**Kick-off: servo motor for the converting lines**

A packaging group runs its own film-slitting and winding lines in some forty plants and repairs them in its own workshops. It wants one brushless servo motor for the roll drives. We plan 400 a year, at a factory cost of no more than 1,900 euros each.

**Performance**
- 75 N m continuous at standstill, 215 N m peak, 2,000 rpm.
- The existing drives run on 400 V mains and give 30 A continuous and 90 A peak. They read a resolver or an encoder, and trip when a 24 V contact opens.
- The rolls reflect up to 0.14 kg m² to the motor shaft. The drives stay stable up to five times the motor's own inertia.
- Some lines hang a 20 kg pulley on the shaft, with a belt pull of 2,500 N at the middle of the shaft end. Bearings must last 20,000 hours.

**What it bolts to**
- Gearbox face 190 mm square, pilot 180 j6 and 4 mm high, four M12 bolts on a 215 mm circle at 45 degrees, fitted from the motor side.
- Shaft end 48 k6 x 82 mm with a 14 mm keyway.
- Power cables of 22 to 26 mm. Older lines have Pg36 glands, newer ones M40 x 1.5. The feedback cable has a 12-pin M23 plug. Both cables arrive from the gearbox side.

**Room, mass, surroundings**
- Motors stand side by side in bays 215 mm wide and 720 mm long, shaft included. The bays are open above.
- No more than 80 kg, for the plants' hoists.
- Film dust, hosing down, air up to 40 °C: IP65.

**Repair**
- Plant workshops must be able to change bearings, shaft seal and position sensor without disturbing the winding.

Processes and suppliers are open.

The designer's answer:

**What the rolls and the belt ask**

The drive limits set the winding: 75 N m from 30 A means 2.5 N m/A. The belt sets the bearings. Pull and pulley weight make about 2.7 kN, 46 mm ahead of the flange face. The rolls need a motor inertia of 0.14 / 5 = 0.028 kg m². Hosing, dust and narrow bays push the connections to the top and the cooling to the bare surface.

**A long core instead of a fan**

The 190 mm face leaves room for a stator of 170 mm with a 95 mm bore. At 230 mm long, 75 N m is a shear of 75 / (2π x 0.0468² x 0.23) = 24 kPa on the rotor, a level I expect a closed motor to carry without a fan. A 150 mm core would need 36 kPa, and so a fan that clogs with film dust. The bay has the length, so I take the long core.

**Winding and magnets**

Six poles and 36 slots carry 18 coils of 11 turns, six in series per phase. With 6.3 mWb a pole, 66 turns give 2.5 N m/A. At 2,000 rpm that is 2.5 x 209 / √3 = 302 V between lines, before the winding's inductive drop. Each turn is about 0.68 m of 5.5 mm² copper, so a phase has 0.21 ohm hot and 30 A loses 3 x 30² x 0.21 = 570 W. Slot liners, wedges and phase papers are aramid, class H. Three thermostats, one per phase, open at 170 °C.

Magnets on the rotor's surface would need curved blocks and a bandage in the air gap. Flat blocks of 45.8 x 37 x 5 mm, potted into punched pockets, need neither and cost less. The core is five packets, each turned 2 degrees from the last, to suppress cogging. One sheet with three pairs of key notches serves all five, because two packets go on turned over. That saves further punching tools, which matters at 1,900 euros.

**Inertia ahead of the stator**

Without help the rotor has about 0.014 kg m², half of what the rolls need. A steel disc of 144 x 62 mm adds 0.018. It is wider than the stator bore, so it sits in front. The rotor then goes in whole from the front, and no lead passes the disc.

**An extruded housing with the core bonded in**

The housing is ribbed 6063-T6, 427 mm between its joint faces and 186 mm across. A sand casting drawn endwise would lose 7 mm a side to one degree of draft over that length, and could hardly hold grooves 9 mm deep and 3.5 mm wide. Iron instead of aluminium would take the 9.1 kg housing to 24 kg and the motor to 82 kg. The grooves add about 470 mm to an outline of about 720 mm. Hollow corners leave 13 mm round each M12 bolt's axis, enough for a 24 mm washer.

A shrink-fitted core would lose 11e-6 x 170 x 85 = 0.16 mm of its grip at 105 °C, and would need a close-tolerance bore over its whole length. I leave 0.1 mm of play and fill it with aluminium-filled epoxy, cured at 150 °C. The housing shrinks onto the layer as it cools. Peak torque shears it by only 0.02 MPa. The price is that a burnt winding means a new housing with stator.

**Bearings for the belt**

The bearing centres are 439 mm apart, and the pull acts 73.5 mm ahead of the front one. That puts 2.7 x 512.5 / 439 = 3.15 kN on it, 3.3 kN with the rotor's share. The shaft end calls for a 50 mm bore. A 6210, at about 35 kN, would last some 10,000 hours at 2,000 rpm. A 6310, at about 62 kN, lasts about 55,000.

The rear bearing is a 6308, whose 90 mm ring still passes the 95 mm stator bore. The front ring is clamped by a retainer. The rear one slides against a wave spring, because 60 °C of warming makes the frame outgrow the shaft by 439 x 11e-6 x 60 = 0.29 mm. An O-ring in its seat keeps it from creeping.

The C45 shaft is weakest at the front circlip groove, 47 mm across. Pull and peak torque together give about 24 MPa there before notch effects. A notch factor of 5 makes 120 MPa, against an endurance of about 250. Four M10 screws hold the front end bell. At 25 N m each clamps about 12.5 kN, so friction carries 50,000 x 0.15 x 0.1 = 750 N m against 215.

**Castings at 400 a year**

End bells, rear cover, terminal box and lid are A356, sand-cast and machined. Five die-casting tools at an assumed 30,000 euros each would add 75 euros to every motor over five years, and the seats would still need turning. Spigots centre the end bells and dowels only clock them. Small turned parts come from bar.

**Sensor and cables**

The rear end will run near 100 °C, which is close to the limit of most encoder electronics. A resolver is only iron and copper, so I choose that. It sits under the rear cover, held by one M8 screw and three clamps.

The terminal box stands on the rear end bell, next to the end turns where the leads emerge. On the housing, the leads would need a hole through the ribs. Three phase leads rise through a PTFE bush to M6 studs. Resolver and thermostat wires have bushes of their own and end in small plugs, away from the studs. Both entries face the gearbox. The power entry is Pg36, with an adapter to M40. Earth has its own screw.

**Building it and opening it again**

The wound stator is bonded in from the rear, then the rear end bell goes on. The rotor is assembled with disc, bearings and front end bell, and slides in from the front. Resolver, box, cover, lid and shaft seal follow. A plugged port in the cover allows a leak test.

For repair, the seal comes out from the front. The resolver is reached through four cover screws. With the resolver rotor off, four front screws free the rotor with both bearings. The magnets pull hard, so each workshop needs a guide fixture for this.

**Check against the brief**

- 75 N m at standstill on 30 A: to be tested. The current has no margin, and the winding temperature is unproven; a heat calculation must come first.
- 215 N m on 90 A: to be tested. The linear figure is 225; with saturation I expect about 219. A field calculation must confirm that.
- 2,000 rpm: to be tested under load. The back-EMF of 302 V is under 400 V, but the inductive drop isn't calculated yet; if both together pass 400 V, the winding must change. Continuous torque there falls to about 55 N m, an estimate.
- Inertia: met, about 0.032 kg m² against 0.028.
- Belt pull and 20,000 hours: met on fatigue, at 55,000 hours. Grease life at about 105 °C is to be worked out from the maker's data, then tested.
- Flange, shaft end, cables, drive inputs: met, with a 190 mm face, 180 j6 x 4 pilot, 14.5 mm holes for M12 on 215, 48 k6 x 82 shaft with 14 mm keyway, gland for 19 to 28 mm, 12-pin M23, resolver and thermostats. The buyer has yet to confirm room for the shaft tip, 87 mm ahead of the flange face.
- Bay: met, 643 mm long of 720, and 191 mm wide of 215 over the test plug.
- Mass: met by estimate, 67 kg against 80.
- IP65 in 40 °C air: to be tested. The shaft seal's lip faces inward and must be turned toward the water. The nitrile seals of lid and feedback socket have the least margin for heat; above 100 °C they must be FKM.
- Repair: met once there is a guide fixture, which isn't in the model yet. A new resolver must be aligned to the back-EMF before it is clamped.
- 1,900 euros: not costed; parts and labour must be priced before release. Sand castings, flat magnets and the single rotor sheet serve it.

design.py (build123d, millimetres) builds the pieces and their assembly, and ends with product, the parts list, where each made piece names the folder of its shop programs. Its other words: bodies: what moves as one, the first standing still; joins: how the copies of a body hold; joints: a tree, each at 0 in the pose drawn; cables: drawn only; order: each copy with the way it comes from, and how far; show: about six seconds of the product at work; stands: false if it is held, hung or bolted down; mounted: what a wall, door or bench holds; yearly: how many are made in a year; spec: the ratings, loads, sizes and flows of such a product; drives: what moves each axis; tools: tool points with their payload. Part 1 of 2:

FILE: design.py
"""Brushless servo motor: 190 mm frame, six poles, medium inertia, resolver, terminal box. 75 N m at stall, 2000 rpm, 400 V."""
import functools
import math

from build123d import *


# A station is a distance back from the flange face. Pieces round the shaft have it along z, with y up and x toward the far side.
# Outlines and half sections are lists of corners; a third number is the corner's radius.
DRAFT = 1  # degrees, on the castings
LEAN = math.tan(math.radians(DRAFT))
STOCK = 2.5  # left on cast faces that are machined
CAST_R = 3  # inside corners of castings
LEAD_IN = 0.8

# Flange
FLANGE, FLANGE_T, FLANGE_R, FLANGE_EDGE = 190, 18, 10, 0.5
PILOT_D, PILOT_H = 180, 4  # IEC 60072, j6
MOUNT_PCD, MOUNT_D = 215, 14.5  # for M12
TIE_PCD, TIE_ANGLE = 200, 56.5  # the screws that hold the end bells
TIE_SINK_D, TIE_SINK = 18, 11
DOWEL_D, DOWEL_L, DOWEL_DEPTH = 5, 16, 8
DOWEL_PILOT, DOWEL_TIGHT, DOWEL_FREE = 4.8, 4.99, 5.2  # the spigots centre, the dowels only clock
AXIS_H = FLANGE / 2

# Housing
BODY, HOUSING_END = 186, 445
HOUSING_L = HOUSING_END - FLANGE_T
RELIEF_R = 13  # the hollow corners, round the mounting bolts
RELIEF_AT = 63
GROOVES = [(9.5, 3, 1.5), (14.5, 3, 2), (19.5, 3, 3), (27.5, 2.5, 5), (32.75, 3.5, 7), (38.75, 3.5, 9), (46, 6.5, 9.5)]  # from the face's middle, width, depth
GROOVE_ROOT, RIB_R = 0.55, 0.5  # a groove's root over its mouth; the ribs' edges
RAW_BORE, EASED_BORE = 166, 171  # as extruded, which leaves the stator's shoulder; eased behind the stator
SEAT_LEAD = 10  # the stator's seat begins so far behind the core
SPIGOT_D, SPIGOT_L, RECESS_L = 179, 6.5, 7  # all three joints
SPIGOT_PLAY, COVER_PLAY = 0.05, 0.1  # the end bells centre the rotor; the cover centres nothing
ORING_D, ORING_CORD, ORING_AT, ORING_GROOVE, ORING_DEPTH = 175, 2, 3, 2.65, 1.6
FRONT_HOLE, REAR_HOLE = (27, 33), (23, 28)  # depths of thread and drill
M6_HOLE = (13.5, 16.5)

# Rating plate and label
PLATE_AT, PLATE_L, PLATE_W, PLATE_T, PLATE_R = 139, 113, 56, 0.5, 5
PLATE_PINS = (104, 47.5)
PIN_D, PIN_L, PIN_HOLE = 2.5, 8, 2.8
LABEL_AT, LABEL, LABEL_T = (-47, -32), 30, 0.2  # from the lid's middle

# Stator: 36 slots, 18 lapped coils of 11 turns, four wires of 1.32 in hand, class H throughout
STACK_AT, STACK_L, SHEET = 170, 230, 0.5
SHEETS = round(STACK_L / SHEET)
STACK_END = STACK_AT + STACK_L
STATOR_D, STATOR_BORE, AIR_GAP = 170, 95, 0.75
# The core is bonded in with aluminium-filled epoxy, which fills the gap and cures with housing and core at 150 C. As they cool, the housing
# shrinks onto that layer by 0.25 more than the steel, and 0.1 of this is left at 105 C: the layer is under pressure in all running
STATOR_PLAY = 0.1
NOTCH_W, NOTCH_AT = 6, 83.5  # clocks the sheets in the stacking fixture, and the core on the bonding mandrel
SLOTS, TOOTH, SLOT_MOUTH, SLOT_AT = 36, 4.8, 2.5, 71  # SLOT_AT: the centre of the slot's round floor
TIP_R, NECK_R = 48.5, 49.7
WEDGE_T, WEDGE_LAP = 0.38, 4.5  # a U that lies inside the liner
SLOT_PITCH = 360 / SLOTS
LINER_T, CUFF, SLOT_PLAY = 0.25, 3, 0.03
WEDGE_INSET = SLOT_PLAY + LINER_T + 0.02
LINER_L = STACK_L + 2 * CUFF
COILS, COIL_SPAN = 18, 5
LAYERS, LAYER_H, COIL_W = (57.5, 72), 11, 14  # the end turns lie in two layers
COIL_OUT, COIL_SPREAD, COIL_TWIST, COIL_TOP = 4, 11, 22, 28  # from the core's end
BAND_W, BAND_T, PAPER_H, PAPER_GAP = 4, 0.4, 9.5, 0.05
THERMOSTAT_D, THERMOSTAT_H = 9.5, 5  # over its insulating cap

# Rotor: six poles of buried magnets, north and south in turn
POLES, BLOCKS = 6, 5
SKEW = SLOT_PITCH / BLOCKS  # each packet of sheets, with its magnets, stands so far on from the last: one slot in all, which cancels the cogging
ROTOR_D, POLE_R = STATOR_BORE - 2 * AIR_GAP, 37.75  # the poles are crowned, for an even torque
MAGNET_W, MAGNET_T, MAGNET_AT, MAGNET_PLAY = 37, 5, 38, 0.1
PACKET = SHEETS // BLOCKS
MAGNET_PITCH = STACK_L / BLOCKS
MAGNET_L = MAGNET_PITCH - 2 * MAGNET_PLAY
BRIDGE, BARRIER = 1, 2.1  # iron over a pocket's end; the potted space beside a magnet
END_PLATE_D, END_PLATE_T, END_PLAY = 92, 5, 0.3
DISC_AT, DISC_D, DISC_L, DISC_HUB, DISC_HOLLOW = 58, 144, 62, 38, 104  # ahead of the stator, so the rotor goes in whole and no lead passes the disc
ROTOR_ANGLE = 51  # of the keyways

# Bearings and seal: bore, outside, width
FRONT_BEARING, FRONT_BEARING_AT = (50, 110, 27), 14  # 6310
REAR_BEARING, REAR_BEARING_AT = (40, 90, 23), 455  # 6308
FRONT_BEARING_END, REAR_BEARING_END = FRONT_BEARING_AT + FRONT_BEARING[2], REAR_BEARING_AT + REAR_BEARING[2]
SEAT_TIGHT, SEAT_SLIDE = 0.03, 0.015  # the front ring is pressed in and clamped; the rear one floats
CREEP_RING, CREEP_CORD, CREEP_GROOVE, CREEP_DEPTH = 89.5, 2.5, 3.15, 2.05  # an O-ring in the rear seat keeps the floating ring from creeping when the aluminium is hot
CREEP_AT = REAR_BEARING_AT + REAR_BEARING[2] / 2
SEAL_D, SEAL_W, SEAL_HEEL = 72, 10, 56  # DIN 3760; the rubber shows inside the heel
WAVE_D, WAVE_BORE, WAVE_T, WAVE_H, WAVE_FREE, WAVES = 89.4, 79, 0.9, 3.5, 6.5, 4  # 400 N as fitted
FRONT_CLIP, REAR_CLIP = (47, 2, 2.15, 5.1, 6.9, 6.3), (37.5, 1.75, 1.85, 4.4, 6, 5.6)  # DIN 471: groove, ring, groove width, back, lug, gap
CORE_CLIP, CORE_CLIP_AT = (52, 2, 2.15, 5.4, 7.2, 6.7), STACK_END + END_PLATE_T + END_PLAY
HUB_D, RETAINER_PCD, RETAINER_T, RETAINER_LIP, RETAINER_DRAW = 138, 124, 6, 2, 0.2
RETAINER_BORE, RING_CLEAR_D = 64, 98
HUB_END = FRONT_BEARING_END + RETAINER_LIP - RETAINER_DRAW

# Rear end bell and cover
BELL_L, RELIEF_L, COVER_L, CORNER_R = 70, 48, 41, 8
BELL_END = HOUSING_END + BELL_L
BELL = BODY + 2 * RELIEF_L * LEAN  # at its parting
COVER, COVER_WALL, COVER_EDGE, COVER_BORE = 187.5, 6, 5, 166
COVER_FLOOR = COVER_L - COVER_WALL  # the casting parts here
BELL_BORE, WEB_T, REAR_HUB_D, RESOLVER_BOSS_D, SHAFT_WAY = 169, 9, 116, 80, 36
PAD_W, PAD_Y = 116, 95  # the box's seat
REAR_SINK_D, REAR_SINK, COVER_SINK_D, COVER_SINK = 15, 9, 11, 7
SIDE_SCREWS, SIDE_HOLE = [(477, 0, 5), (504, 66, 4)], (7.5, 10)  # station, height, thread
PLUG_AT, PLUG_SEAT, PLUG_SEAT_D, PLUG_RING = 532, 91.5, 19, 1.5  # leak-test port, M12 x 1.5

# Resolver, size 21
RESOLVER_AT, RESOLVER_L, RESOLVER_D, RESOLVER_RIM, RESOLVER_BODY = 497, 25, 53, 8, 49
RESOLVER_ROTOR, RESOLVER_GAP, RESOLVER_BORE, THICK_WASHER = 32, 0.4, 20, 4
CLAMP_PCD, CLAMP_D, CLAMP_H, CLAMP_STEP, CLAMP_HOLE = 60, 10, 4, 1, (7.5, 9.5)
RESOLVER_FACE = RESOLVER_AT + RESOLVER_RIM - CLAMP_STEP
RESOLVER_LAG = 0.4  # its rotor stands so far behind its stator: the wave spring and the warm frame's growth bring it forward
RESOLVER_ROTOR_AT = RESOLVER_AT + RESOLVER_LAG

# Shaft: diameter, and the station where it ends
SHAFT_L, SHAFT_D = 82, 48  # ISO 775, short, k6
SHOULDER_AT, SHOULDER_EDGE = -PILOT_H - 1, 0.2  # a hub seats here, clear of pilot and seal
SHAFT_OUT = SHAFT_L - SHOULDER_AT
CORE_D, DISC_BORE, SHRINK, K5 = 55, 60, 0.04, 0.01
END_PLATE_SHRINK = 0.08  # the stainless plates grow more than the shaft, and stay tight on the hot rotor
END_PLATE_BORE = CORE_D + SHRINK - END_PLATE_SHRINK
SHAFT_STEPS = [(SHAFT_D, SHOULDER_AT), (FRONT_BEARING[0] + K5, FRONT_BEARING_END), (59, DISC_AT), (DISC_BORE + SHRINK, DISC_AT + DISC_HUB), (66, DISC_AT + DISC_HUB + 8),
               (61, STACK_AT - END_PLATE_T), (CORE_D + SHRINK, STACK_END + END_PLATE_T + 7), (49, REAR_BEARING_AT), (REAR_BEARING[0] + K5, REAR_BEARING_END + 6),
               (28, RESOLVER_ROTOR_AT), (RESOLVER_BORE - 0.02, RESOLVER_AT + RESOLVER_L - 1)]
SHAFT_END = SHAFT_STEPS[-1][1]
COLLAR, JOURNALS = 4, (0, 1, 3, 6, 8, 10)  # the largest step; those that are ground
UNDERCUT_W, UNDERCUT = 2.5, 0.3  # at ground shoulders
CENTRE_D, CENTRE_PILOT, CENTRE_DEPTH, STUB_CENTRE_D = 8.5, 4, 9, 12  # DIN 332
STUB_THREAD, STUB_DRILL = 18, 24  # M8
# Keyways, DIN 6885: middle, length, width, depth, on diameter. The output's is open at the end.
OUTPUT_KEYWAY = (-SHAFT_OUT + 30, 80, 14, 5.5, SHAFT_D)
CORE_KEYWAY = (STACK_AT + STACK_L / 2, 220, 16, 6, CORE_D)
CORE_KEY_ANGLES = (0, 180)  # two keys lie opposite each other, which keeps the core in balance
DISC_KEYWAY = (DISC_AT + DISC_HUB / 2 - 1, 28, 18, 7, DISC_BORE)
KEYWAYS = [(OUTPUT_KEYWAY, 0), *((CORE_KEYWAY, a) for a in CORE_KEY_ANGLES), (DISC_KEYWAY, 0)]
CORE_KEY_H, DISC_KEY_H, KEY_ROOM, DISC_KEY_PLAY, KEYWAY_R = 10, 11, 0.3, 0.04, 0.5

# Terminal box: its pieces have z up, and x along the shaft from the box's middle
BOX_AT, BOX, BOX_H, LID_H, BOX_R, SEAM = 441, 160, 70, 21, 8, 0.7
BOX_WALL, BOX_FLOOR, SPOT, LID_WALL = 6, 7.5, 1.5, 5
LID_FLOOR = LID_H - LID_WALL  # the casting parts here
LID_SCREWS, LID_SINK_D, LID_SINK, LID_EDGE = 140, 11, 6.5, 2
PILLAR_R, LIP_H, LIP_W, LIP_PLAY = 8, 3, 4, 1
GASKET_W, GASKET_T, SEAL_GROOVE_W, SEAL_GROOVE = 2.6, 2, 4, 1.6  # squeezed by 20% when metal meets metal
ENTRY_Z, ENTRY_SEAT = 36, 77.5  # above the box's underside; the seats on its front wall
GLAND_Y, GLAND_SEAT_D, GLAND_TURN = -38, 57, 9
PG36, PG_PITCH = 47, 25.4 / 16  # DIN 40430
FRONT_WALL = 8.5  # under the seats
SOCKET_Y, SOCKET_FLANGE, SOCKET_SCREWS, SOCKET_HOLE, SOCKET_T, SOCKET_D, SOCKET_L = 40, 28, 22, 20, 3, 23, 26
SOCKET_SEAT, SOCKET_SEAT_R = SOCKET_FLANGE + 4, 5
SOCKET_SCREW_HOLE = (5.8, 6.6)  # blind
SOCKET_RING, SOCKET_CORD, SOCKET_GROOVE = 22, 1.5, (2.1, 1.15)
CAP_L, CAP_D, CAP_RIM = 15, 25, 28
FOOT_SCREWS = [(x - BOX_AT, y) for x in (460, 500) for y in (-44, 44)]
FOOT_SEAT_D = 14
LEAD_WAY, SIGNAL_WAY = (468 - BOX_AT, 0, 28), (500 - BOX_AT, 25, 13)  # x, y, diameter: for the phases; for the resolver
THERMOSTAT_WAY = (474 - BOX_AT, 27, SIGNAL_WAY[2])
SIGNAL_WAYS = [SIGNAL_WAY, THERMOSTAT_WAY]
BUSH_WALL, BUSH_RIM, BUSH_RIM_T, BUSH_PLAY, BUSH_TOP = 1.5, 2, 2, 0.2, BOX_FLOOR + 1.5  # their collars lie between end bell and box
LEAD_BUSH_L, SIGNAL_BUSH_L, COLLAR_SEAT = 11, 17, BUSH_RIM_T + 0.2  # under the box
WAY_PLAY, WAY_DEPTH = 0.5, 20  # in the box; in the end bell
BOARD_X, BOARD_SCREWS, BOSS_D, BOSS_TOP, BOSS_HOLE, EARTH_AT = -21, 86, 16, 16, (11, 13), (39, -44)
BOARD, STUD_PITCH, STUD_COLLAR, STUD_L, LUG_FAN = (28, 100, 10), 24, 3, 20, 19
LUG_T, LUG_L, LUG_TUBE = 1.7, 18, 5.5
BRACKET_AT, BRACKET_W, BRACKET_T, BRACKET_R = (-2, 58), 20, 1.5, 1.5  # holds the signal sockets away from the live studs
BRACKET_TOE, BRACKET_WALL, BRACKET_H, BRACKET_TIP = 7, 10, 38, 5  # from its screw
PLUGS = [(3, 27), (2, 14)]  # resolver, thermostats: columns of two contacts, and height on the bracket
PLUG_PITCH, PLUG_H, PLUG_L, PLUG_IN, PLUG_PLAY = 2, 5, 10, 6, 0.1
INLINE_WALL, INLINE_BACK, INLINE_FRONT, BARB, WINDOW_PLAY = 1.2, 7, 6, 0.6, 0.3  # the plugs' sockets

WASHER_T, NUT_T = 1.6, 5.2  # M6
TAP_DRILL = {3: 2.5, 4: 3.3, 5: 4.2, 6: 5, 8: 6.8, 10: 8.5, 12: 10.5}
CLEAR = {3: 3.4, 4: 4.5, 5: 5.5, 6: 6.6, 8: 9, 10: 11}
BELOW = (Align.CENTER, Align.CENTER, Align.MAX)
ABOVE = (Align.CENTER, Align.CENTER, Align.MIN)


def polar(r, angle):
    return r * math.cos(math.radians(angle)), r * math.sin(math.radians(angle))


def circle_of(pcd, count, start):
    return [polar(pcd / 2, start + k * 360 / count) for k in range(count)]


def grid(x, y):
    return [(a * x / 2, b * y / 2) for a, b in ((1, 1), (-1, 1), (-1, -1), (1, -1))]


def fourfold(corners):
    """A quarter of an outline, repeated round the axis."""
    out = []
    for _ in range(4):
        out += corners
        corners = [(-y, x, *r) for x, y, *r in corners]
    return out


MOUNT_HOLES = circle_of(MOUNT_PCD, 4, 45)
TIE_HOLES = circle_of(TIE_PCD, 4, TIE_ANGLE)
DOWEL_AT, COVER_DOWEL_AT = polar(TIE_PCD / 2, 90 - TIE_ANGLE), polar(TIE_PCD / 2, -TIE_ANGLE)
RETAINER_HOLES = circle_of(RETAINER_PCD, 4, 45)
CLAMP_HOLES = circle_of(CLAMP_PCD, 3, 30)
LID_HOLES = grid(LID_SCREWS, LID_SCREWS)
SOCKET_HOLES = [(SOCKET_Y + y, ENTRY_Z + z) for y, z in grid(SOCKET_SCREWS, SOCKET_SCREWS)]
BOARD_HOLES = [(BOARD_X, side * BOARD_SCREWS / 2) for side in (-1, 1)]
M5_BOSSES = [*BOARD_HOLES, BRACKET_AT]


def sketch_of(corners, plane=Plane.XZ):
    radii = [c[2] if len(c) > 2 else 0 for c in corners]
    with BuildSketch(plane) as sketch:
        with BuildLine():
            if any(radii):
                FilletPolyline([c[:2] for c in corners], radius=radii, close=True)
            else:
                Polyline([c[:2] for c in corners], close=True)
        make_face()
    return sketch.sketch


def tapped(d, thread, drill):
    """A blind tapped hole, from z = 0 down."""
    r = TAP_DRILL[d] / 2
    with BuildPart() as hole:
        revolve(sketch_of([(0, 3), (d / 2, 3), (d / 2, -thread), (r, -thread), (r, -drill), (0, -drill - 0.36 * r)]), Axis.Z)
    return hole.part


def drilled(d, depth):
    """A blind drilled hole, from z = 0 down."""
    with BuildPart() as hole:
        revolve(sketch_of([(0, 1), (d / 2, 1), (d / 2, -depth), (0, -depth - 0.18 * d)]), Axis.Z)
    return hole.part


def dowel_hole(d):
    """Reamed to d, with the drill's hole beyond, from z = 0 down."""
    with BuildPart() as hole:
        add(drilled(DOWEL_PILOT, DOWEL_DEPTH + 2))
        Cylinder(d / 2, DOWEL_DEPTH + 1, align=BELOW)
    return hole.part


def facing_front(z):
    """A face at z that looks along -z, for holes that go back from it."""
    return lambda x, y: Location((x, y, z), (180, 0, 0))


def spigot(face, way, play=SPIGOT_PLAY):
    """From the tip of a spigot to the joint face that it stands on, with its O-ring groove."""
    r, tip = (SPIGOT_D - play) / 2, face + way * SPIGOT_L
    near, far = (face + way * (ORING_AT + s * ORING_GROOVE / 2) for s in (-1, 1))
    floor = SPIGOT_D / 2 - ORING_DEPTH
    return [(r - LEAD_IN, tip), (r, tip - way * LEAD_IN), (r, far), (floor, far), (floor, near), (r, near), (r, face)]


def recess(face, way):
    """From a joint face into the recess that takes a spigot."""
    r = SPIGOT_D / 2
    return [(r + LEAD_IN / 2, face), (r, face + way * 1.5 * LEAD_IN), (r, face + way * RECESS_L)]


BEYOND = 140  # a radius outside every corner

# ---------------------------------------------------------------- front end bell
FRONT_FACE = [(PILOT_D / 2 - LEAD_IN, -PILOT_H), (PILOT_D / 2, LEAD_IN - PILOT_H), (PILOT_D / 2, 0), (BEYOND, 0)]
SEAL_BORE = [(SEAL_D / 2 + 0.4, -PILOT_H), (SEAL_D / 2, 1.2 - PILOT_H), (SEAL_D / 2, SEAL_W - PILOT_H), (SEAL_D / 2 - 3, SEAL_W - PILOT_H)]
FRONT_SEAT_R = (FRONT_BEARING[1] - SEAT_TIGHT) / 2
FRONT_SEAT = [(FRONT_SEAT_R + LEAD_IN / 2, HUB_END), (FRONT_SEAT_R, HUB_END - LEAD_IN), (FRONT_SEAT_R, FRONT_BEARING_AT), (RING_CLEAR_D / 2, FRONT_BEARING_AT),
              (RING_CLEAR_D / 2, FRONT_BEARING_AT - 3), (SEAL_D / 2 - 3, FRONT_BEARING_AT - 3)]
FRONT_RECESS = recess(FLANGE_T, -1)
HUB_LAND = [(HUB_D / 2 - LEAD_IN, HUB_END), (HUB_D / 2, HUB_END - LEAD_IN), (HUB_D / 2, FLANGE_T)]  # turned with the bearing seat, and gripped to turn pilot and seal seat


@functools.cache
def front_bell_casting():
    low, high, back = -PILOT_H - STOCK, HUB_END + STOCK, FLANGE_T + STOCK
    floor, rim, hub, seat = FLANGE_T - RECESS_L - CAST_R, SPIGOT_D / 2 - STOCK, HUB_D / 2 + 1.5, FRONT_BEARING[1] / 2 - STOCK
    with BuildPart() as casting:
        with BuildSketch(Plane.XY.offset(low)):
            RectangleRounded(FLANGE - 2 * low * LEAN, FLANGE - 2 * low * LEAN, FLANGE_R)
        extrude(amount=high - low, taper=DRAFT)
        revolve(sketch_of([(hub, high + 1), (hub + 1, floor, CAST_R), (rim - 0.4, floor, CAST_R), (rim, back), (BEYOND, back), (BEYOND, high + 1)]), Axis.Z, mode=Mode.SUBTRACT)
        revolve(sketch_of([(0, low), (SEAL_D / 2 - 6, low), (SEAL_D / 2 - 5.4, FRONT_BEARING_AT + STOCK), (seat - 1, FRONT_BEARING_AT + STOCK, CAST_R), (seat, high), (0, high)]), Axis.Z, mode=Mode.SUBTRACT)
    return casting.part


def make_front_bell():
    ledge, clear = FRONT_RECESS[-1][1], HUB_D / 2 + 6
    with BuildPart() as bell:
        add(front_bell_casting())
        turned = [*FRONT_FACE, (BEYOND, FLANGE_T), *FRONT_RECESS, (clear, ledge), (clear, FLANGE_T), *HUB_LAND[::-1], *FRONT_SEAT, *SEAL_BORE[::-1]]
        revolve(sketch_of(turned), Axis.Z, mode=Mode.INTERSECT)
        chamfer(bell.faces().filter_by(Plane.XY).filter_by_position(Axis.Z, -0.1, 0.1)[0].outer_wire().edges(), FLANGE_EDGE)
        with Locations(*MOUNT_HOLES):
            Cylinder(MOUNT_D / 2, FLANGE_T, align=ABOVE, mode=Mode.SUBTRACT)
            Cone(MOUNT_D / 2 + FLANGE_EDGE, MOUNT_D / 2, FLANGE_EDGE, align=ABOVE, mode=Mode.SUBTRACT)
        with Locations(*(facing_front(0)(*p) for p in TIE_HOLES)):
            CounterBoreHole(CLEAR[10] / 2, TIE_SINK_D / 2, TIE_SINK, FLANGE_T)
        with Locations(*((*p, HUB_END) for p in RETAINER_HOLES)):
            add(tapped(6, *M6_HOLE), mode=Mode.SUBTRACT)
        with Locations((*DOWEL_AT, FLANGE_T)):
            add(drilled(DOWEL_FREE, DOWEL_DEPTH + 2), mode=Mode.SUBTRACT)
    return bell.part


RETAINER_BACK = RETAINER_LIP + RETAINER_T
RETAINER_OUTSIDE = [(FRONT_BEARING[1] / 2 - 0.6, 0), (FRONT_BEARING[1] / 2 - 0.1, 0.5), (FRONT_BEARING[1] / 2 - 0.1, RETAINER_LIP), (HUB_D / 2, RETAINER_LIP)]
RETAINER_INSIDE = [(RING_CLEAR_D / 2, 0), (RING_CLEAR_D / 2, RETAINER_LIP), (RETAINER_BORE / 2, RETAINER_LIP), (RETAINER_BORE / 2, RETAINER_BACK)]


def make_retainer():
    with BuildPart() as retainer:
        revolve(sketch_of([*RETAINER_OUTSIDE, (HUB_D / 2, RETAINER_BACK), *RETAINER_INSIDE[::-1]]), Axis.Z)
        with Locations(*RETAINER_HOLES):
            Hole(CLEAR[6] / 2)
    return retainer.part


# ---------------------------------------------------------------- housing
def housing_outline():
    half, ribs = BODY / 2, []
    for at, width, depth in GROOVES:
        root = GROOVE_ROOT * width
        ribs += [(half, at - width / 2, RIB_R), (half - depth, at - root / 2, 0.45 * root), (half - depth, at + root / 2, 0.45 * root), (half, at + width / 2, RIB_R)]
    corner = [(half, RELIEF_AT, 1), (RELIEF_AT, RELIEF_AT, RELIEF_R), (RELIEF_AT, half, 1)]
    return fourfold([(x, -y, r) for x, y, r in ribs[::-1]] + ribs + corner)


SEAT_FROM, SEAT_TO = STACK_AT - FLANGE_T, STACK_END - FLANGE_T + SEAT_LEAD
HOUSING_MOUTH = [(RAW_BORE / 2 + LEAD_IN, -SPIGOT_L), (RAW_BORE / 2, LEAD_IN - SPIGOT_L)]
HOUSING_TAIL = [(EASED_BORE / 2 + LEAD_IN, HOUSING_L + SPIGOT_L), (EASED_BORE / 2, HOUSING_L + SPIGOT_L - LEAD_IN), (EASED_BORE / 2, SEAT_TO + 2), (STATOR_D / 2, SEAT_TO)]
STATOR_SEAT = [(STATOR_D / 2, SEAT_FROM), (RAW_BORE / 2, SEAT_FROM)]
PLATE_HOLES = [(y, PLATE_AT - FLANGE_T + z) for z, y in grid(*PLATE_PINS)]


def make_housing():
    with BuildPart() as housing:
        extrude(sketch_of(housing_outline(), Plane.XY.offset(-SPIGOT_L)), HOUSING_L + 2 * SPIGOT_L, dir=(0, 0, 1))
        turned = [*spigot(0, -1), (BEYOND, 0), (BEYOND, HOUSING_L), *spigot(HOUSING_L, 1)[::-1], *HOUSING_TAIL, *STATOR_SEAT, *HOUSING_MOUTH[::-1]]
        revolve(sketch_of(turned), Axis.Z, mode=Mode.INTERSECT)
        with Locations(*(facing_front(0)(*p) for p in TIE_HOLES)):
            add(tapped(10, *FRONT_HOLE), mode=Mode.SUBTRACT)
        with Locations(*((*p, HOUSING_L) for p in TIE_HOLES)):
            add(tapped(8, *REAR_HOLE), mode=Mode.SUBTRACT)
        with Locations(facing_front(0)(*DOWEL_AT), Location((*DOWEL_AT, HOUSING_L))):
            add(drilled(DOWEL_TIGHT, DOWEL_DEPTH + 2), mode=Mode.SUBTRACT)
        with Locations(*(Location((-BODY / 2, y, z), (0, -90, 0)) for y, z in PLATE_HOLES)):
            add(drilled(PIN_D, PIN_L + 1), mode=Mode.SUBTRACT)
    return housing.part


def make_rating_plate():
    with BuildPart() as plate:
        with BuildSketch():
            RectangleRounded(PLATE_L, PLATE_W, PLATE_R)
            with Locations(*grid(*PLATE_PINS)):
                Circle(PIN_HOLE / 2, mode=Mode.SUBTRACT)
        extrude(amount=PLATE_T)
    return plate.part


# ---------------------------------------------------------------- rear end bell and cover
HUB_FACE, BOSS_FACE = REAR_BEARING_AT - HOUSING_END, RESOLVER_FACE - HOUSING_END
SPRING_FLOOR = REAR_BEARING_END + WAVE_H - HOUSING_END
REAR_SEAT_R = (REAR_BEARING[1] + SEAT_SLIDE) / 2
REAR_SEAT = [(REAR_SEAT_R + LEAD_IN, HUB_FACE), (REAR_SEAT_R, HUB_FACE + LEAD_IN), (REAR_SEAT_R, SPRING_FLOOR), (WAVE_BORE / 2 - 3, SPRING_FLOOR),
             (WAVE_BORE / 2 - 3, SPRING_FLOOR + 4), (SHAFT_WAY / 2, SPRING_FLOOR + 4)]
RESOLVER_SEAT = [(RESOLVER_D / 2 + 0.4, BOSS_FACE), (RESOLVER_D / 2, BOSS_FACE - 0.4), (RESOLVER_D / 2, RESOLVER_AT - HOUSING_END), (SHAFT_WAY / 2, RESOLVER_AT - HOUSING_END)]


def on_pad(x, y):
    """A place under the box, on the end bell."""
    return Location((y, PAD_Y, BOX_AT + x - HOUSING_END), (-90, 0, 0))


@functools.cache
def rear_bell_casting():
    web, bore, seat = RELIEF_L - WEB_T, BELL_BORE / 2, REAR_BEARING[1] / 2 - STOCK
    front, back = -STOCK, BELL_L + STOCK
    parting = Plane.XY.offset(RELIEF_L)
    with BuildPart() as casting:
        with BuildSketch(parting) as widest:
            RectangleRounded(BELL, BELL, CORNER_R)
        extrude(amount=back - RELIEF_L, taper=DRAFT)
        extrude(widest.sketch, front - RELIEF_L, taper=DRAFT)
        with BuildPart(mode=Mode.SUBTRACT) as reliefs:
            with BuildSketch(parting):
                with GridLocations(BELL, BELL, 2, 2):
                    RectangleRounded(BODY - 2 * RELIEF_AT, BODY - 2 * RELIEF_AT, RELIEF_R - (BELL - BODY) / 2)
            extrude(amount=front - 1 - RELIEF_L, taper=-DRAFT)
            fillet(reliefs.edges().group_by(Axis.Z)[-1], CAST_R)
        flank = [(PAD_W / 2 + 4, PAD_Y - 4), (PAD_W / 2 - STOCK, PAD_Y + STOCK)]
        pad = sketch_of(flank + [(-x, y) for x, y in flank[::-1]], parting)
        extrude(pad, RELIEF_L - front, dir=(0, 0, -1), taper=DRAFT)
        extrude(pad, back - RELIEF_L, dir=(0, 0, 1), taper=DRAFT)
        hub, boss = HUB_FACE - STOCK, BOSS_FACE + STOCK
        hollow = [(0, front), (bore + 0.8, front), (bore - 0.3, web, CAST_R), (REAR_HUB_D / 2 + 1, web, CAST_R), (REAR_HUB_D / 2, hub), (seat, hub), (seat - 0.8, SPRING_FLOOR - STOCK, CAST_R),
                  (SHAFT_WAY / 2 - 2, SPRING_FLOOR - STOCK), (SHAFT_WAY / 2 - 2.5, RELIEF_L), (SHAFT_WAY / 2 - 2, boss), (RESOLVER_BOSS_D / 2, boss), (RESOLVER_BOSS_D / 2 + 0.5, RELIEF_L, CAST_R),
                  (bore - 0.3, RELIEF_L, CAST_R), (bore + 0.5, back), (0, back)]
        revolve(sketch_of(hollow), Axis.Z, mode=Mode.SUBTRACT)
        rib = [(-bore - 2, 18), (6 - bore, 5, 4), (6 - bore, -5, 4), (-bore - 2, -18)]
        extrude(sketch_of(rib, Plane.XY.offset(web + 1)), 18, dir=(0, 0, -1), taper=2 * DRAFT)  # keeps the large side screw's hole blind
    return casting.part


def make_rear_bell():
    clear = BELL_BORE / 2 - 5
    with BuildPart() as bell:
        add(rear_bell_casting())
        turned = [*REAR_SEAT[::-1], (clear, HUB_FACE), (clear, RECESS_L), *recess(0, 1)[::-1], (BEYOND, 0), (BEYOND, BELL_L), *recess(BELL_L, -1), (clear, BELL_L - RECESS_L), (clear, BOSS_FACE), *RESOLVER_SEAT]
        revolve(sketch_of(turned), Axis.Z, mode=Mode.INTERSECT)
        with Locations((0, 0, CREEP_AT - HOUSING_END)):
            Cylinder(REAR_BEARING[1] / 2 + CREEP_DEPTH, CREEP_GROOVE, mode=Mode.SUBTRACT)
        with Locations((0, PAD_Y, 0)):
            Box(BELL, 10, BELL_L, align=(Align.CENTER, Align.MIN, Align.MIN), mode=Mode.SUBTRACT)
        with Locations(*((*p, BELL_L) for p in TIE_HOLES)):
            CounterBoreHole(CLEAR[8] / 2, REAR_SINK_D / 2, REAR_SINK, BELL_L)
        with Locations(*((*p, BELL_L) for p in MOUNT_HOLES)):
            add(tapped(6, *M6_HOLE), mode=Mode.SUBTRACT)  # for the cover
        with Locations(facing_front(0)(*DOWEL_AT)):
            add(drilled(DOWEL_FREE, DOWEL_DEPTH + 2), mode=Mode.SUBTRACT)
        with Locations((*COVER_DOWEL_AT, BELL_L)):
            add(dowel_hole(DOWEL_TIGHT), mode=Mode.SUBTRACT)
        with Locations(*((*p, BOSS_FACE) for p in CLAMP_HOLES)):
            add(tapped(3, *CLAMP_HOLE), mode=Mode.SUBTRACT)
        with Locations(*(on_pad(*p) for p in FOOT_SCREWS)):
            add(tapped(6, *M6_HOLE), mode=Mode.SUBTRACT)
        for x, y, d in (LEAD_WAY, *SIGNAL_WAYS):
            with Locations(on_pad(x, y)):
                Cylinder(d / 2, WAY_DEPTH, align=BELOW, mode=Mode.SUBTRACT)
                Cylinder((d + WAY_PLAY) / 2 + BUSH_RIM, COLLAR_SEAT, align=BELOW, mode=Mode.SUBTRACT)
        for station, y, d in SIDE_SCREWS:
            with Locations(Location((-BODY / 2, y, station - HOUSING_END), (0, -90, 0))):
                Cylinder(d + 0.25, 2, align=ABOVE, mode=Mode.SUBTRACT)
                add(tapped(d, *SIDE_HOLE), mode=Mode.SUBTRACT)
    return bell.part


COVER_MOUTH = [(COVER_BORE / 2 + 2, -SPIGOT_L), (COVER_BORE / 2 - 2, 4 - SPIGOT_L)]


@functools.cache
def cover_casting():
    tip = -SPIGOT_L - STOCK
    with BuildPart() as casting:
        with BuildSketch(Plane.XY.offset(COVER_FLOOR)) as parting:
            RectangleRounded(COVER, COVER, CORNER_R)
        extrude(amount=COVER_WALL, taper=DRAFT)
        extrude(parting.sketch, tip - COVER_FLOOR, taper=DRAFT)
        fillet(casting.faces().sort_by(Axis.Z)[-1].edges(), COVER_EDGE)
        revolve(sketch_of([(0, tip), (COVER_BORE / 2, tip), (COVER_BORE / 2 - 1.2, COVER_FLOOR, 2 * CAST_R), (0, COVER_FLOOR)]), Axis.Z, mode=Mode.SUBTRACT)
    return casting.part


def make_cover():
    with BuildPart() as cover:
        add(cover_casting())
        revolve(sketch_of([*COVER_MOUTH, (0, COVER_MOUTH[1][1]), (0, COVER_L + 1), (BEYOND, COVER_L + 1), (BEYOND, 0), *spigot(0, -1, COVER_PLAY)[::-1]]), Axis.Z, mode=Mode.INTERSECT)
        with Locations(*((*p, COVER_L) for p in MOUNT_HOLES)):
            CounterBoreHole(CLEAR[6] / 2, COVER_SINK_D / 2, COVER_SINK, COVER_L)
        with Locations(facing_front(0)(*COVER_DOWEL_AT)):
            add(drilled(DOWEL_FREE, DOWEL_DEPTH + 2), mode=Mode.SUBTRACT)
        with Locations(Location((-PLUG_SEAT, 0, PLUG_AT - BELL_END), (0, -90, 0))):
            Cylinder(PLUG_SEAT_D / 2, 3, align=ABOVE, mode=Mode.SUBTRACT)
            Cylinder(6, 14, align=BELOW, mode=Mode.SUBTRACT)
    return cover.part


# ---------------------------------------------------------------- stator
def slot_side(x, inset=0.0):
    """Half the width of a slot, between teeth with parallel flanks."""
    half = math.radians(SLOT_PITCH / 2)
    return x * math.tan(half) - (TOOTH / 2 + inset) / math.cos(half)


def slot_floor(inset=0.0):
    """The radius of a slot's round floor, and where a flank runs into it."""
    r = polar(SLOT_AT, SLOT_PITCH / 2)[1] - TOOTH / 2 - inset
    x, y = polar(r, 90 + SLOT_PITCH / 2)
    return r, (SLOT_AT + x, y)


def slot_sketch(start, inset=0.0, mouth=()):
    r, (x, y) = slot_floor(inset)
    side = [(x, y), (start, slot_side(start, inset)), *mouth]
    with BuildSketch() as slot:
        with BuildLine():
            Polyline(*side, *[(a, -b) for a, b in side[::-1]])
            ThreePointArc((x, -y), (SLOT_AT + r, 0), (x, y))
        make_face()
    return slot.sketch


SLOT_NECK = [(TIP_R, SLOT_MOUTH / 2), (STATOR_BORE / 2 - 1.5, SLOT_MOUTH / 2)]
SLOT_ANGLES = [(k + 0.5) * SLOT_PITCH for k in range(SLOTS)]
STATOR_NOTCH = [(x, y - NOTCH_AT - 1.1) for x, y in grid(NOTCH_W, 2.2)]


def make_stator_lamination():
    slot, notch = slot_sketch(NECK_R, mouth=SLOT_NECK), sketch_of(STATOR_NOTCH, Plane.XY)
    with BuildPart() as lamination:
        with BuildSketch():
            Circle((STATOR_D - STATOR_PLAY) / 2)
            Circle(STATOR_BORE / 2, mode=Mode.SUBTRACT)
            add(notch, mode=Mode.SUBTRACT)
            with PolarLocations(0, SLOTS, start_angle=SLOT_ANGLES[0]):
                add(slot, mode=Mode.SUBTRACT)
        extrude(amount=SHEET)
    return lamination.part


def make_slot_liner():
    with BuildPart() as liner:
        extrude(slot_sketch(NECK_R, SLOT_PLAY), LINER_L, dir=(0, 0, 1))
        extrude(slot_sketch(NECK_R - 1, SLOT_PLAY + LINER_T), LINER_L, dir=(0, 0, 1), mode=Mode.SUBTRACT)
    return liner.part


def wedge_sketch(end, inset):
    """A round nose under the tooth tips, and flanks along the teeth."""
    r = polar(NECK_R, SLOT_PITCH / 2)[1] - TOOTH / 2 - inset
    x, y = polar(r, 90 + SLOT_PITCH / 2)
    with BuildSketch() as wedge:
        with BuildLine():
            Polyline((NECK_R + x, y), (end, slot_side(end, inset)), (end, -slot_side(end, inset)), (NECK_R + x, -y))
            ThreePointArc((NECK_R + x, -y), (NECK_R - r, 0), (NECK_R + x, y))
        make_face()
    return wedge.sketch


def make_slot_wedge():
    with BuildPart() as wedge:
        extrude(wedge_sketch(NECK_R + WEDGE_LAP, WEDGE_INSET), LINER_L, dir=(0, 0, 1))
        extrude(wedge_sketch(NECK_R + WEDGE_LAP + 1, WEDGE_INSET + WEDGE_T), LINER_L, dir=(0, 0, 1), mode=Mode.SUBTRACT)
    return wedge.part


# A leg of an end turn, from its slot to the nose: the bundle's width, its share of the slot's angle, and its distance from the core
END_TURN = [(COIL_W - 3, 1, COIL_SPREAD), (COIL_W, 0.5, (COIL_SPREAD + COIL_TWIST) / 2), (COIL_W, 0, COIL_TWIST), (COIL_W, 0, COIL_TOP)]
LEGS = [(layer, way * COIL_SPAN * SLOT_PITCH / 2) for layer, way in zip(LAYERS, (-1, 1))]
NOSE_AXIS = Axis((sum(LAYERS) / 2, 0, STACK_L / 2 + COIL_TOP), (0, 1, 0))


def across_coil(corners, angle, z):
    return sketch_of(corners, Plane.XY.rotated((0, 0, angle)).offset(STACK_L / 2 + z))


def make_coil():
    """One lapped coil, about the middle of the core. It starts on its inner leg and finishes on its outer one. Its wires are drawn as one bundle."""
    r, (_, y) = slot_floor(WEDGE_INSET)
    in_slot = [(NECK_R - 0.9, 0.6), (NECK_R, slot_side(NECK_R, WEDGE_INSET + WEDGE_T + 0.12)), (SLOT_AT + 0.5, y - 0.05), (SLOT_AT + 0.85 * r, r / 2)]

    def bundle(radius, width):
        low, high = radius - LAYER_H / 2, radius + LAYER_H / 2
        return [(low, width / 2 - 2.5), (low + 2.5, width / 2), (high - 2.5, width / 2), (high, width / 2 - 2.5)]

    def section(side, angle, z):
        return across_coil([(a, -b) for a, b in side] + side[::-1], angle, z)

    with BuildPart() as coil:
        for layer, slot in LEGS:
            loft([section(in_slot, slot, -STACK_L / 2), section(in_slot, slot, COIL_OUT), *(section(bundle(layer, w), share * slot, z) for w, share, z in END_TURN)], ruled=True)
        revolve(section(bundle(LAYERS[0], COIL_W), 0, COIL_TOP), NOSE_AXIS, 180)
        mirror(about=Plane.XY)
    return coil.part


def make_phase_paper(front=False):
    """Lies on the flank of an end turn, between it and the next coil, which is of another phase."""
    def section(radius, width, angle, z):
        return across_coil([(radius + x, (width + BAND_T) / 2 + PAPER_GAP + y) for x, y in grid(PAPER_H, BAND_T)], angle, z)

    with BuildPart() as paper:
        for layer, slot in LEGS:
            loft([section(layer, w, share * slot, z) for w, share, z in END_TURN], ruled=True)
        revolve(section(LAYERS[0], COIL_W, 0, COIL_TOP), NOSE_AXIS, 180)
        if front:
            mirror(about=Plane.XY, mode=Mode.REPLACE)
    return paper.part


END_TURN_R = LAYERS[1] + LAYER_H / 2
NOSE_AT = STACK_END + COIL_TOP + END_TURN_R - sum(LAYERS) / 2


def make_band():
    r = math.hypot(END_TURN_R, COIL_W / 2 - 2.5)
    with BuildPart() as band:
        Cylinder(r + BAND_T, BAND_W)
        Cylinder(r, BAND_W, mode=Mode.SUBTRACT)
    return band.part


def make_phase_separator():
    with BuildPart() as separator:
        Cylinder(LAYERS[0] + LAYER_H / 2 + 0.2 + BAND_T, COIL_TOP - COIL_SPREAD - 1)
        Cylinder(LAYERS[0] + LAYER_H / 2 + 0.2, COIL_TOP - COIL_SPREAD - 1, mode=Mode.SUBTRACT)
    return separator.part


def make_thermostat():
    with BuildPart() as thermostat:
        Cylinder(THERMOSTAT_D / 2, THERMOSTAT_H, align=ABOVE)
        fillet(thermostat.edges().sort_by(Axis.Z)[-1], 1)
    return thermostat.part


# ---------------------------------------------------------------- rotor
def shaft_profile(stock=0.0):
    """The shaft's half section from front to rear, with stock on the journals."""
    corners, start = [], -SHAFT_OUT
    for k, (d, end) in enumerate(SHAFT_STEPS):
        r = d / 2 + stock * (k in JOURNALS)
        near = [SHAFT_STEPS[j][0] / 2 if 0 <= j < len(SHAFT_STEPS) else 0 for j in (k - 1, k + 1)]
        lead = [{0: 1.5, 1: SHOULDER_EDGE}.get(k) or min(LEAD_IN, (d / 2 - other) / 2) for other in near]
        corners += [(d / 2 - lead[0], start), (r, start + lead[0] + r - d / 2)] if k <= COLLAR else [(r, start)]
        corners += [(r, end - lead[1] - r + d / 2), (d / 2 - lead[1], end)] if k >= COLLAR else [(r, end)]
        start = end
    return corners


# Grooves: floor diameter, from, width
UNDERCUTS = [(round(SHAFT_STEPS[k][0]) - 2 * UNDERCUT, SHAFT_STEPS[k][1] - UNDERCUT_W if k < COLLAR else SHAFT_STEPS[k - 1][1], UNDERCUT_W) for k in JOURNALS]
CLIP_GROOVES = [(FRONT_CLIP[0], FRONT_BEARING_AT - FRONT_CLIP[2], FRONT_CLIP[2]), (CORE_CLIP[0], CORE_CLIP_AT, CORE_CLIP[2]), (REAR_CLIP[0], REAR_BEARING_END, REAR_CLIP[2])]


def centre_hole(d, end, way):
    """Half section of a 60 degree centre."""
    return [(0, end), (d / 2, end), (0, end + way * d / 2 / math.tan(math.radians(30)))]


def make_shaft():
    with BuildPart() as shaft:
        revolve(sketch_of([(0, -SHAFT_OUT), *shaft_profile(), (0, SHAFT_END)]), Axis.Z)
        for d, z, width in UNDERCUTS + CLIP_GROOVES:
            revolve(sketch_of([(d / 2, z), (d / 2 + 4, z), (d / 2 + 4, z + width), (d / 2, z + width)]), Axis.Z, mode=Mode.SUBTRACT)
        for (middle, length, width, depth, d), angle in KEYWAYS:
            floor = Plane.YZ.rotated((0, 0, angle)).offset(d / 2 - depth)
            with BuildPart(mode=Mode.SUBTRACT) as keyway:
                with BuildSketch(floor):
                    with Locations((0, middle)):
                        SlotOverall(length, width, rotation=90)
                extrude(amount=depth + 1)
                fillet(keyway.faces().sort_by(Axis(floor.origin, floor.z_dir))[0].edges(), KEYWAY_R)
        revolve(sketch_of(centre_hole(CENTRE_D, -SHAFT_OUT, 1)), Axis.Z, mode=Mode.SUBTRACT)
        revolve(sketch_of(centre_hole(STUB_CENTRE_D, SHAFT_END, -1)), Axis.Z, mode=Mode.SUBTRACT)
        with Locations(facing_front(-SHAFT_OUT)(0, 0)):
            add(drilled(CENTRE_PILOT, CENTRE_DEPTH), mode=Mode.SUBTRACT)
        with Locations((0, 0, SHAFT_END)):
            add(tapped(8, STUB_THREAD, STUB_DRILL), mode=Mode.SUBTRACT)
    return shaft.part


POLE_ANGLES = [(k + 0.5) * 360 / POLES for k in range(POLES)]
CORE_KEY_TOP = CORE_D / 2 - CORE_KEYWAY[3] + CORE_KEY_H + KEY_ROOM
DISC_KEY_TOP = DISC_BORE / 2 - DISC_KEYWAY[3] + DISC_KEY_H + KEY_ROOM


# A rounded hexagon: an arc over each pole, and a short flat between two poles
CROWN_AT = ROTOR_D / 2 - POLE_R
ROTOR_OUTLINE = [(*polar(CROWN_AT + POLE_R / math.cos(math.pi / POLES), a), POLE_R) for a in POLE_ANGLES]


def magnet_pocket():
    """The pocket ends in potted spaces that keep the flux from leaking round the magnet."""
    low, high, side = MAGNET_AT - MAGNET_T / 2 - MAGNET_PLAY, MAGNET_AT + MAGNET_T / 2 + MAGNET_PLAY, MAGNET_W / 2 + MAGNET_PLAY
    tip = side + BARRIER
    crown = CROWN_AT + math.sqrt((POLE_R - BRIDGE) ** 2 - tip ** 2)
    end = [(low, side), (low + 1, side), (crown - 1.5, tip, 0.5), (crown, tip, 0.5), (high, side)]
    return [(x, -y, *r) for x, y, *r in end] + end[::-1]


CORE_NOTCH = [(CORE_D / 2 - 3, -CORE_KEYWAY[2] / 2 - 0.05), (CORE_KEY_TOP, -CORE_KEYWAY[2] / 2 - 0.05, 0.4), (CORE_KEY_TOP, CORE_KEYWAY[2] / 2 + 0.05, 0.4), (CORE_D / 2 - 3, CORE_KEYWAY[2] / 2 + 0.05)]


# Three pairs of opposite key notches, each pair one step of skew further from its poles. Two packets go on turned over, so one sheet serves all five.
NOTCH_ANGLES = [k * (120 + SKEW) + a for a in CORE_KEY_ANGLES for k in range(3)]


def make_rotor_lamination():
    outline, pocket, notch = (sketch_of(corners, Plane.XY) for corners in (ROTOR_OUTLINE, magnet_pocket(), CORE_NOTCH))
    with BuildPart() as lamination:
        with BuildSketch():
            add(outline)
            Circle(CORE_D / 2, mode=Mode.SUBTRACT)
            for angle in NOTCH_ANGLES:
                add(notch, rotation=angle, mode=Mode.SUBTRACT)
            with PolarLocations(0, POLES, start_angle=POLE_ANGLES[0]):
                add(pocket, mode=Mode.SUBTRACT)
        extrude(amount=SHEET)
    return lamination.part


def make_magnet():
    with BuildPart() as magnet:
        Box(MAGNET_T, MAGNET_W, MAGNET_L, align=ABOVE)
        chamfer(magnet.edges().filter_by(Axis.Z), 0.3)
    return magnet.part


def chamfered_ring(outside, bore, length, edge, lead):
    return [(bore / 2 + lead, 0), (outside / 2 - edge, 0), (outside / 2, edge), (outside / 2, length - edge), (outside / 2 - edge, length), (bore / 2 + lead, length), (bore / 2, length - lead), (bore / 2, lead)]


END_PLATE = chamfered_ring(END_PLATE_D, END_PLATE_BORE, END_PLATE_T, 0.5, 0.5)
DISC_RIM = chamfered_ring(DISC_D, DISC_BORE, DISC_L, 1.5, 0.5)[:5]
DISC_INSIDE = [(DISC_HOLLOW / 2 + 1, DISC_L), (DISC_HOLLOW / 2, DISC_L - 1), (DISC_HOLLOW / 2, DISC_HUB, 3), (DISC_BORE / 2 + 0.5, DISC_HUB), (DISC_BORE / 2, DISC_HUB - 0.5), (DISC_BORE / 2, 0.5)]


def make_end_plate():
    with BuildPart() as plate:
        revolve(sketch_of(END_PLATE), Axis.Z)
    return plate.part


def make_inertia_disc():
    with BuildPart() as disc:
        revolve(sketch_of(DISC_RIM + DISC_INSIDE), Axis.Z)
        Box(DISC_KEY_TOP, DISC_KEYWAY[2] + DISC_KEY_PLAY, DISC_L, align=(Align.MIN, Align.CENTER, Align.MIN), mode=Mode.SUBTRACT)
    return disc.part


# ---------------------------------------------------------------- terminal box
def box_room(inset=0.0):
    """The inside of the box at its rim, round the four pillars."""
    wall, pillar = BOX / 2 - BOX_WALL - inset, LID_SCREWS / 2 - PILLAR_R - inset
    return fourfold([(wall, pillar, CAST_R + 1), (pillar, pillar, PILLAR_R - 2), (pillar, wall, CAST_R + 1)])


def grown(corners, by):
    """A right-angled outline that runs counter-clockwise, moved outward."""
    out = []
    for a, b, c in zip(corners[-1:] + corners, corners, corners[1:] + corners[:1]):
        u, v = ((Vector(q[:2]) - Vector(p[:2])).normalized() for p, q in ((a, b), (b, c)))
        out.append((b[0] + by * (u.Y + v.Y), b[1] - by * (u.X + v.X), b[2] + by * u.cross(v).Z))
    return out


def frame(line, inside, outside, high):
    with BuildPart() as band:
        extrude(sketch_of(grown(line, outside), Plane.XY), high, dir=(0, 0, 1))
        extrude(sketch_of(grown(line, inside), Plane.XY), high, dir=(0, 0, 1), mode=Mode.SUBTRACT)
    return band.part


def seal_groove(line):
    return frame(line, 0, SEAL_GROOVE_W, SEAL_GROOVE)


SEAT_Z = BOX_FLOOR - SPOT
PAD_X = HOUSING_END + BELL_L / 2 - BOX_AT
# The grooves' inner edges, and a gasket's edges from there
LID_SEAL, FOOT_SEAL = box_room(LIP_PLAY), [(PAD_X + x, y, 4) for x, y in grid(BELL_L - 12, PAD_W - 14)]
GASKET_EDGES = (SEAL_GROOVE_W - 0.2 - GASKET_W, SEAL_GROOVE_W - 0.2)

@functools.cache
def box_casting():
    top = BOX_H + STOCK
    with BuildPart() as casting:
        with BuildSketch(Plane.XY.offset(top)):
            RectangleRounded(BOX + 2 * STOCK * LEAN, BOX + 2 * STOCK * LEAN, BOX_R)
        extrude(amount=-top - STOCK, taper=DRAFT)
        with BuildPart(mode=Mode.SUBTRACT) as room:
            extrude(sketch_of(box_room(), Plane.XY.offset(top)), top - BOX_FLOOR, dir=(0, 0, -1), taper=DRAFT)
            fillet(room.faces().sort_by(Axis.Z)[0].edges(), CAST_R - 0.5)
        wall, pad, crest = BOX_WALL / 2 - BOX / 2, FRONT_WALL - ENTRY_SEAT, ENTRY_Z + PG36 / 2 + 3
        thickened = [(wall, BOX_FLOOR - 1), (pad + 2 * CAST_R, BOX_FLOOR - 1), (pad + 2 * CAST_R, BOX_FLOOR), (pad + 0.5, BOX_FLOOR, CAST_R), (pad - 0.5, crest, CAST_R),
                     (BOX_WALL - BOX / 2 + 0.2, crest + 3, CAST_R), (BOX_WALL - BOX / 2 - 0.3, crest + 7), (wall, crest + 7)]
        extrude(sketch_of(thickened), LID_SCREWS / 2, both=True)  # the front wall, for the threads of gland and socket
        boss = [(0, BOX_FLOOR - 1), (BOSS_D, BOX_FLOOR - 1), (BOSS_D, BOX_FLOOR), (BOSS_D / 2 + 0.5, BOX_FLOOR, CAST_R - 0.5), (BOSS_D / 2, BOSS_TOP + STOCK), (0, BOSS_TOP + STOCK)]
        with Locations(*M5_BOSSES, EARTH_AT):
            add(revolve(sketch_of(boss), Axis.Z, mode=Mode.PRIVATE))
    return casting.part


def on_front_wall(y, z):
    """A place on the seats of the box's front wall, looking out."""
    return Location(Plane((-ENTRY_SEAT, y, z), x_dir=(0, -1, 0), z_dir=(-1, 0, 0)))


def make_box():
    with BuildPart() as box:
        add(box_casting())
        Box(BOX + 10, BOX + 10, BOX_H, align=ABOVE, mode=Mode.INTERSECT)
        chamfer(box.faces().sort_by(Axis.Z)[-1].outer_wire().edges(), SEAM)
        with Locations(*((*p, BOX_H) for p in LID_HOLES)):
            add(tapped(6, *M6_HOLE), mode=Mode.SUBTRACT)
        for holes, d in ((M5_BOSSES, 5), ([EARTH_AT], 6)):
            with Locations(*((*p, BOSS_TOP) for p in holes)):
                Cylinder(BOSS_D / 2 + 1, STOCK + 1, align=ABOVE, mode=Mode.SUBTRACT)
                add(tapped(d, *BOSS_HOLE), mode=Mode.SUBTRACT)
        with Locations(*((*p, BOX_FLOOR + 1) for p in FOOT_SCREWS)):
            CounterBoreHole(CLEAR[6] / 2, FOOT_SEAT_D / 2, SPOT + 1, BOX_FLOOR + 1)
        for x, y, d in (LEAD_WAY, *SIGNAL_WAYS):
            with Locations((x, y, BOX_FLOOR + 1)):
                Hole((d + WAY_PLAY) / 2, BOX_FLOOR + 1)
        add(seal_groove(FOOT_SEAL), mode=Mode.SUBTRACT)
        with Locations(on_front_wall(GLAND_Y, ENTRY_Z)):
            Cylinder(GLAND_SEAT_D / 2, 3, align=ABOVE, mode=Mode.SUBTRACT)
            Cylinder(PG36 / 2, FRONT_WALL + 2, align=BELOW, mode=Mode.SUBTRACT)
        with BuildSketch(on_front_wall(SOCKET_Y, ENTRY_Z)):
            RectangleRounded(SOCKET_SEAT, SOCKET_SEAT, SOCKET_SEAT_R)
        extrude(amount=3, mode=Mode.SUBTRACT)
        with Locations(on_front_wall(SOCKET_Y, ENTRY_Z)):
            Cylinder(SOCKET_HOLE / 2, FRONT_WALL + 2, align=BELOW, mode=Mode.SUBTRACT)
        with Locations(*(on_front_wall(*p) for p in SOCKET_HOLES)):
            add(tapped(3, *SOCKET_SCREW_HOLE), mode=Mode.SUBTRACT)
    return box.part


@functools.cache
def lid_casting():
    low = -LIP_H - STOCK
    with BuildPart() as casting:
        with BuildSketch(Plane.XY.offset(LID_FLOOR)) as parting:
            RectangleRounded(BOX, BOX, BOX_R)
        extrude(amount=LID_WALL, taper=DRAFT)
        extrude(parting.sketch, low - LID_FLOOR, taper=DRAFT)
        fillet(casting.faces().sort_by(Axis.Z)[-1].edges(), LID_EDGE)
        with BuildPart(mode=Mode.SUBTRACT) as room:
            extrude(sketch_of(box_room(LIP_PLAY + LIP_W), Plane.XY.offset(low)), LID_FLOOR - low, dir=(0, 0, 1), taper=2 * DRAFT)
            fillet(room.faces().sort_by(Axis.Z)[-1].edges(), CAST_R - 0.5)
    return casting.part


def make_lid():
    with BuildPart() as lid:
        Box(BOX + 10, BOX + 10, LID_H + 1, align=ABOVE)
        extrude(sketch_of(LID_SEAL, Plane.XY), LIP_H, dir=(0, 0, -1))  # the lip that finds the box
        add(lid_casting(), mode=Mode.INTERSECT)
        add(seal_groove(LID_SEAL), mode=Mode.SUBTRACT)
        with Locations(*((*p, LID_H) for p in LID_HOLES)):
            CounterBoreHole(CLEAR[6] / 2, LID_SINK_D / 2, LID_SINK, LID_H)
    return lid.part


def make_lid_gasket():
    return frame(LID_SEAL, *GASKET_EDGES, GASKET_T)


def make_foot_gasket():
    return frame(FOOT_SEAL, *GASKET_EDGES, GASKET_T)


def bush_section(d, length):
    """Outside and inside of a bush for a hole of d, from its tip up; z = 0 is the top of its collar."""
    r, collar, bore = (d - BUSH_PLAY) / 2, d / 2 + BUSH_RIM, d / 2 - BUSH_WALL
    return ([(r - 0.4, -length), (r, 0.8 - length), (r, -BUSH_RIM_T), (collar, -BUSH_RIM_T), (collar, 0), (r, 0), (r, BUSH_TOP)],
            [(bore + 0.5, -length), (bore, 0.5 - length), (bore, BUSH_TOP)])


def make_bush(d, length):
    outside, inside = bush_section(d, length)
    with BuildPart() as bush:
        revolve(sketch_of(outside + inside[::-1]), Axis.Z)
    return bush.part


def make_lead_bush():
    return make_bush(LEAD_WAY[2], LEAD_BUSH_L)


def make_signal_bush():
    return make_bush(SIGNAL_WAY[2], SIGNAL_BUSH_L)


def plug_width(columns):
    return (columns + 1) * PLUG_PITCH


def inline_size(columns, play=0.0):
    """Width and height of a plug's socket, or of its window in the bracket."""
    return plug_width(columns) + 2 * INLINE_WALL + play, PLUG_H + 2 * INLINE_WALL + play


def make_socket_bracket():
    back = BRACKET_WALL + BRACKET_T
    with BuildPart() as bracket:
        bent = [(-BRACKET_TOE, 0), (back, 0, BRACKET_R + BRACKET_T), (back, BRACKET_H), (BRACKET_WALL, BRACKET_H), (BRACKET_WALL, BRACKET_T, BRACKET_R), (-BRACKET_TOE, BRACKET_T)]
        extrude(sketch_of(bent), BRACKET_W / 2, both=True)
        fillet(bracket.edges().filter_by(Axis.Z).group_by(Axis.X)[0] + bracket.edges().filter_by(Axis.X).group_by(Axis.Z)[-1], BRACKET_TIP)
        Hole(CLEAR[5] / 2)
        for columns, z in PLUGS:
            with Locations((back, 0, z)):
                Box(2 * back, *inline_size(columns, WINDOW_PLAY), mode=Mode.SUBTRACT)
    return bracket.part


# ---------------------------------------------------------------- bought parts
def make_cap_screw(d, length):
    """ISO 4762."""
    head, key = {3: (5.5, 2.5), 4: (7, 3), 5: (8.5, 4), 6: (10, 5), 8: (13, 6), 10: (16, 8)}[d]
    tip = min(0.6, 0.12 * d)
    with BuildPart() as screw:
        revolve(sketch_of([(0, -length), (d / 2 - tip, -length), (d / 2, tip - length), (d / 2, 0), (head / 2, 0), (head / 2, 0.9 * d), (0.45 * head, d), (0, d)]), Axis.Z)
        with BuildSketch(Plane.XY.offset(d)):
            RegularPolygon(key / 2, 6, major_radius=False)
        extrude(amount=-0.55 * d, mode=Mode.SUBTRACT)
    return screw.part


def make_button_screw(d, length):
    """ISO 7380."""
    high, (head, key) = 0.55 * d, {4: (7.6, 2.5), 5: (9.5, 3), 6: (10.5, 4)}[d]
    with BuildPart() as screw:
        with BuildSketch(Plane.XZ):
            with BuildLine():
                Polyline((0.38 * d, high), (0, high), (0, -length), (0.38 * d, -length), (d / 2, 0.12 * d - length), (d / 2, 0), (head / 2, 0), (head / 2, 0.15 * high))
                RadiusArc((head / 2, 0.15 * high), (0.38 * d, high), -d)
            make_face()
        revolve(axis=Axis.Z)
        with BuildSketch(Plane.XY.offset(high)):
            RegularPolygon(key / 2, 6, major_radius=False)
        extrude(amount=-0.6 * high, mode=Mode.SUBTRACT)
    return screw.part


def make_ring(outside, bore, length):
    with BuildPart() as ring:
        Cylinder(outside / 2, length, align=ABOVE)
        Cylinder(bore / 2, length, align=ABOVE, mode=Mode.SUBTRACT)
    return ring.part


def make_split_ring(outside, bore, length, gap):
    with BuildPart() as ring:
        add(make_ring(outside, bore, length))
        Box(outside, gap, length, align=(Align.MIN, Align.CENTER, Align.MIN), mode=Mode.SUBTRACT)
    return ring.part


def hexagon(across, low, high, corners=None):
    """A hexagon with its corners turned off."""
    r = (corners or 1.155 * across) / 2
    edge = (r - across / 2) * 0.5
    with BuildPart() as nut:
        with BuildSketch(Plane.XY.offset(low)):
            RegularPolygon(across / 2, 6, major_radius=False, rotation=30)
        extrude(amount=high - low)
        revolve(sketch_of([(0, low), (across / 2 - 0.1, low), (r, low + edge), (r, high - edge), (across / 2 - 0.1, high), (0, high)]), Axis.Z, mode=Mode.INTERSECT)
    return nut.part


def make_nut(across, bore, high):
    with BuildPart() as nut:
        add(hexagon(across, 0, high))
        Hole(bore / 2)
    return nut.part


def make_dowel():
    with BuildPart() as dowel:
        Cylinder(DOWEL_D / 2, DOWEL_L, align=ABOVE)
        chamfer(dowel.edges().filter_by(GeomType.CIRCLE), 0.4)
    return dowel.part


def make_drive_pin():
    """ISO 8746."""
    with BuildPart() as pin:
        with BuildSketch(Plane.XZ):
            with BuildLine():
                TangentArc((0, 1.5), (2.2, 0), tangent=(1, 0))
                Polyline((2.2, 0), (PIN_D / 2, 0), (PIN_D / 2, 0.75 - PIN_L), (0.38 * PIN_D, -PIN_L), (0, -PIN_L), (0, 1.5))
            make_face()
        revolve(axis=Axis.Z)
    return pin.part
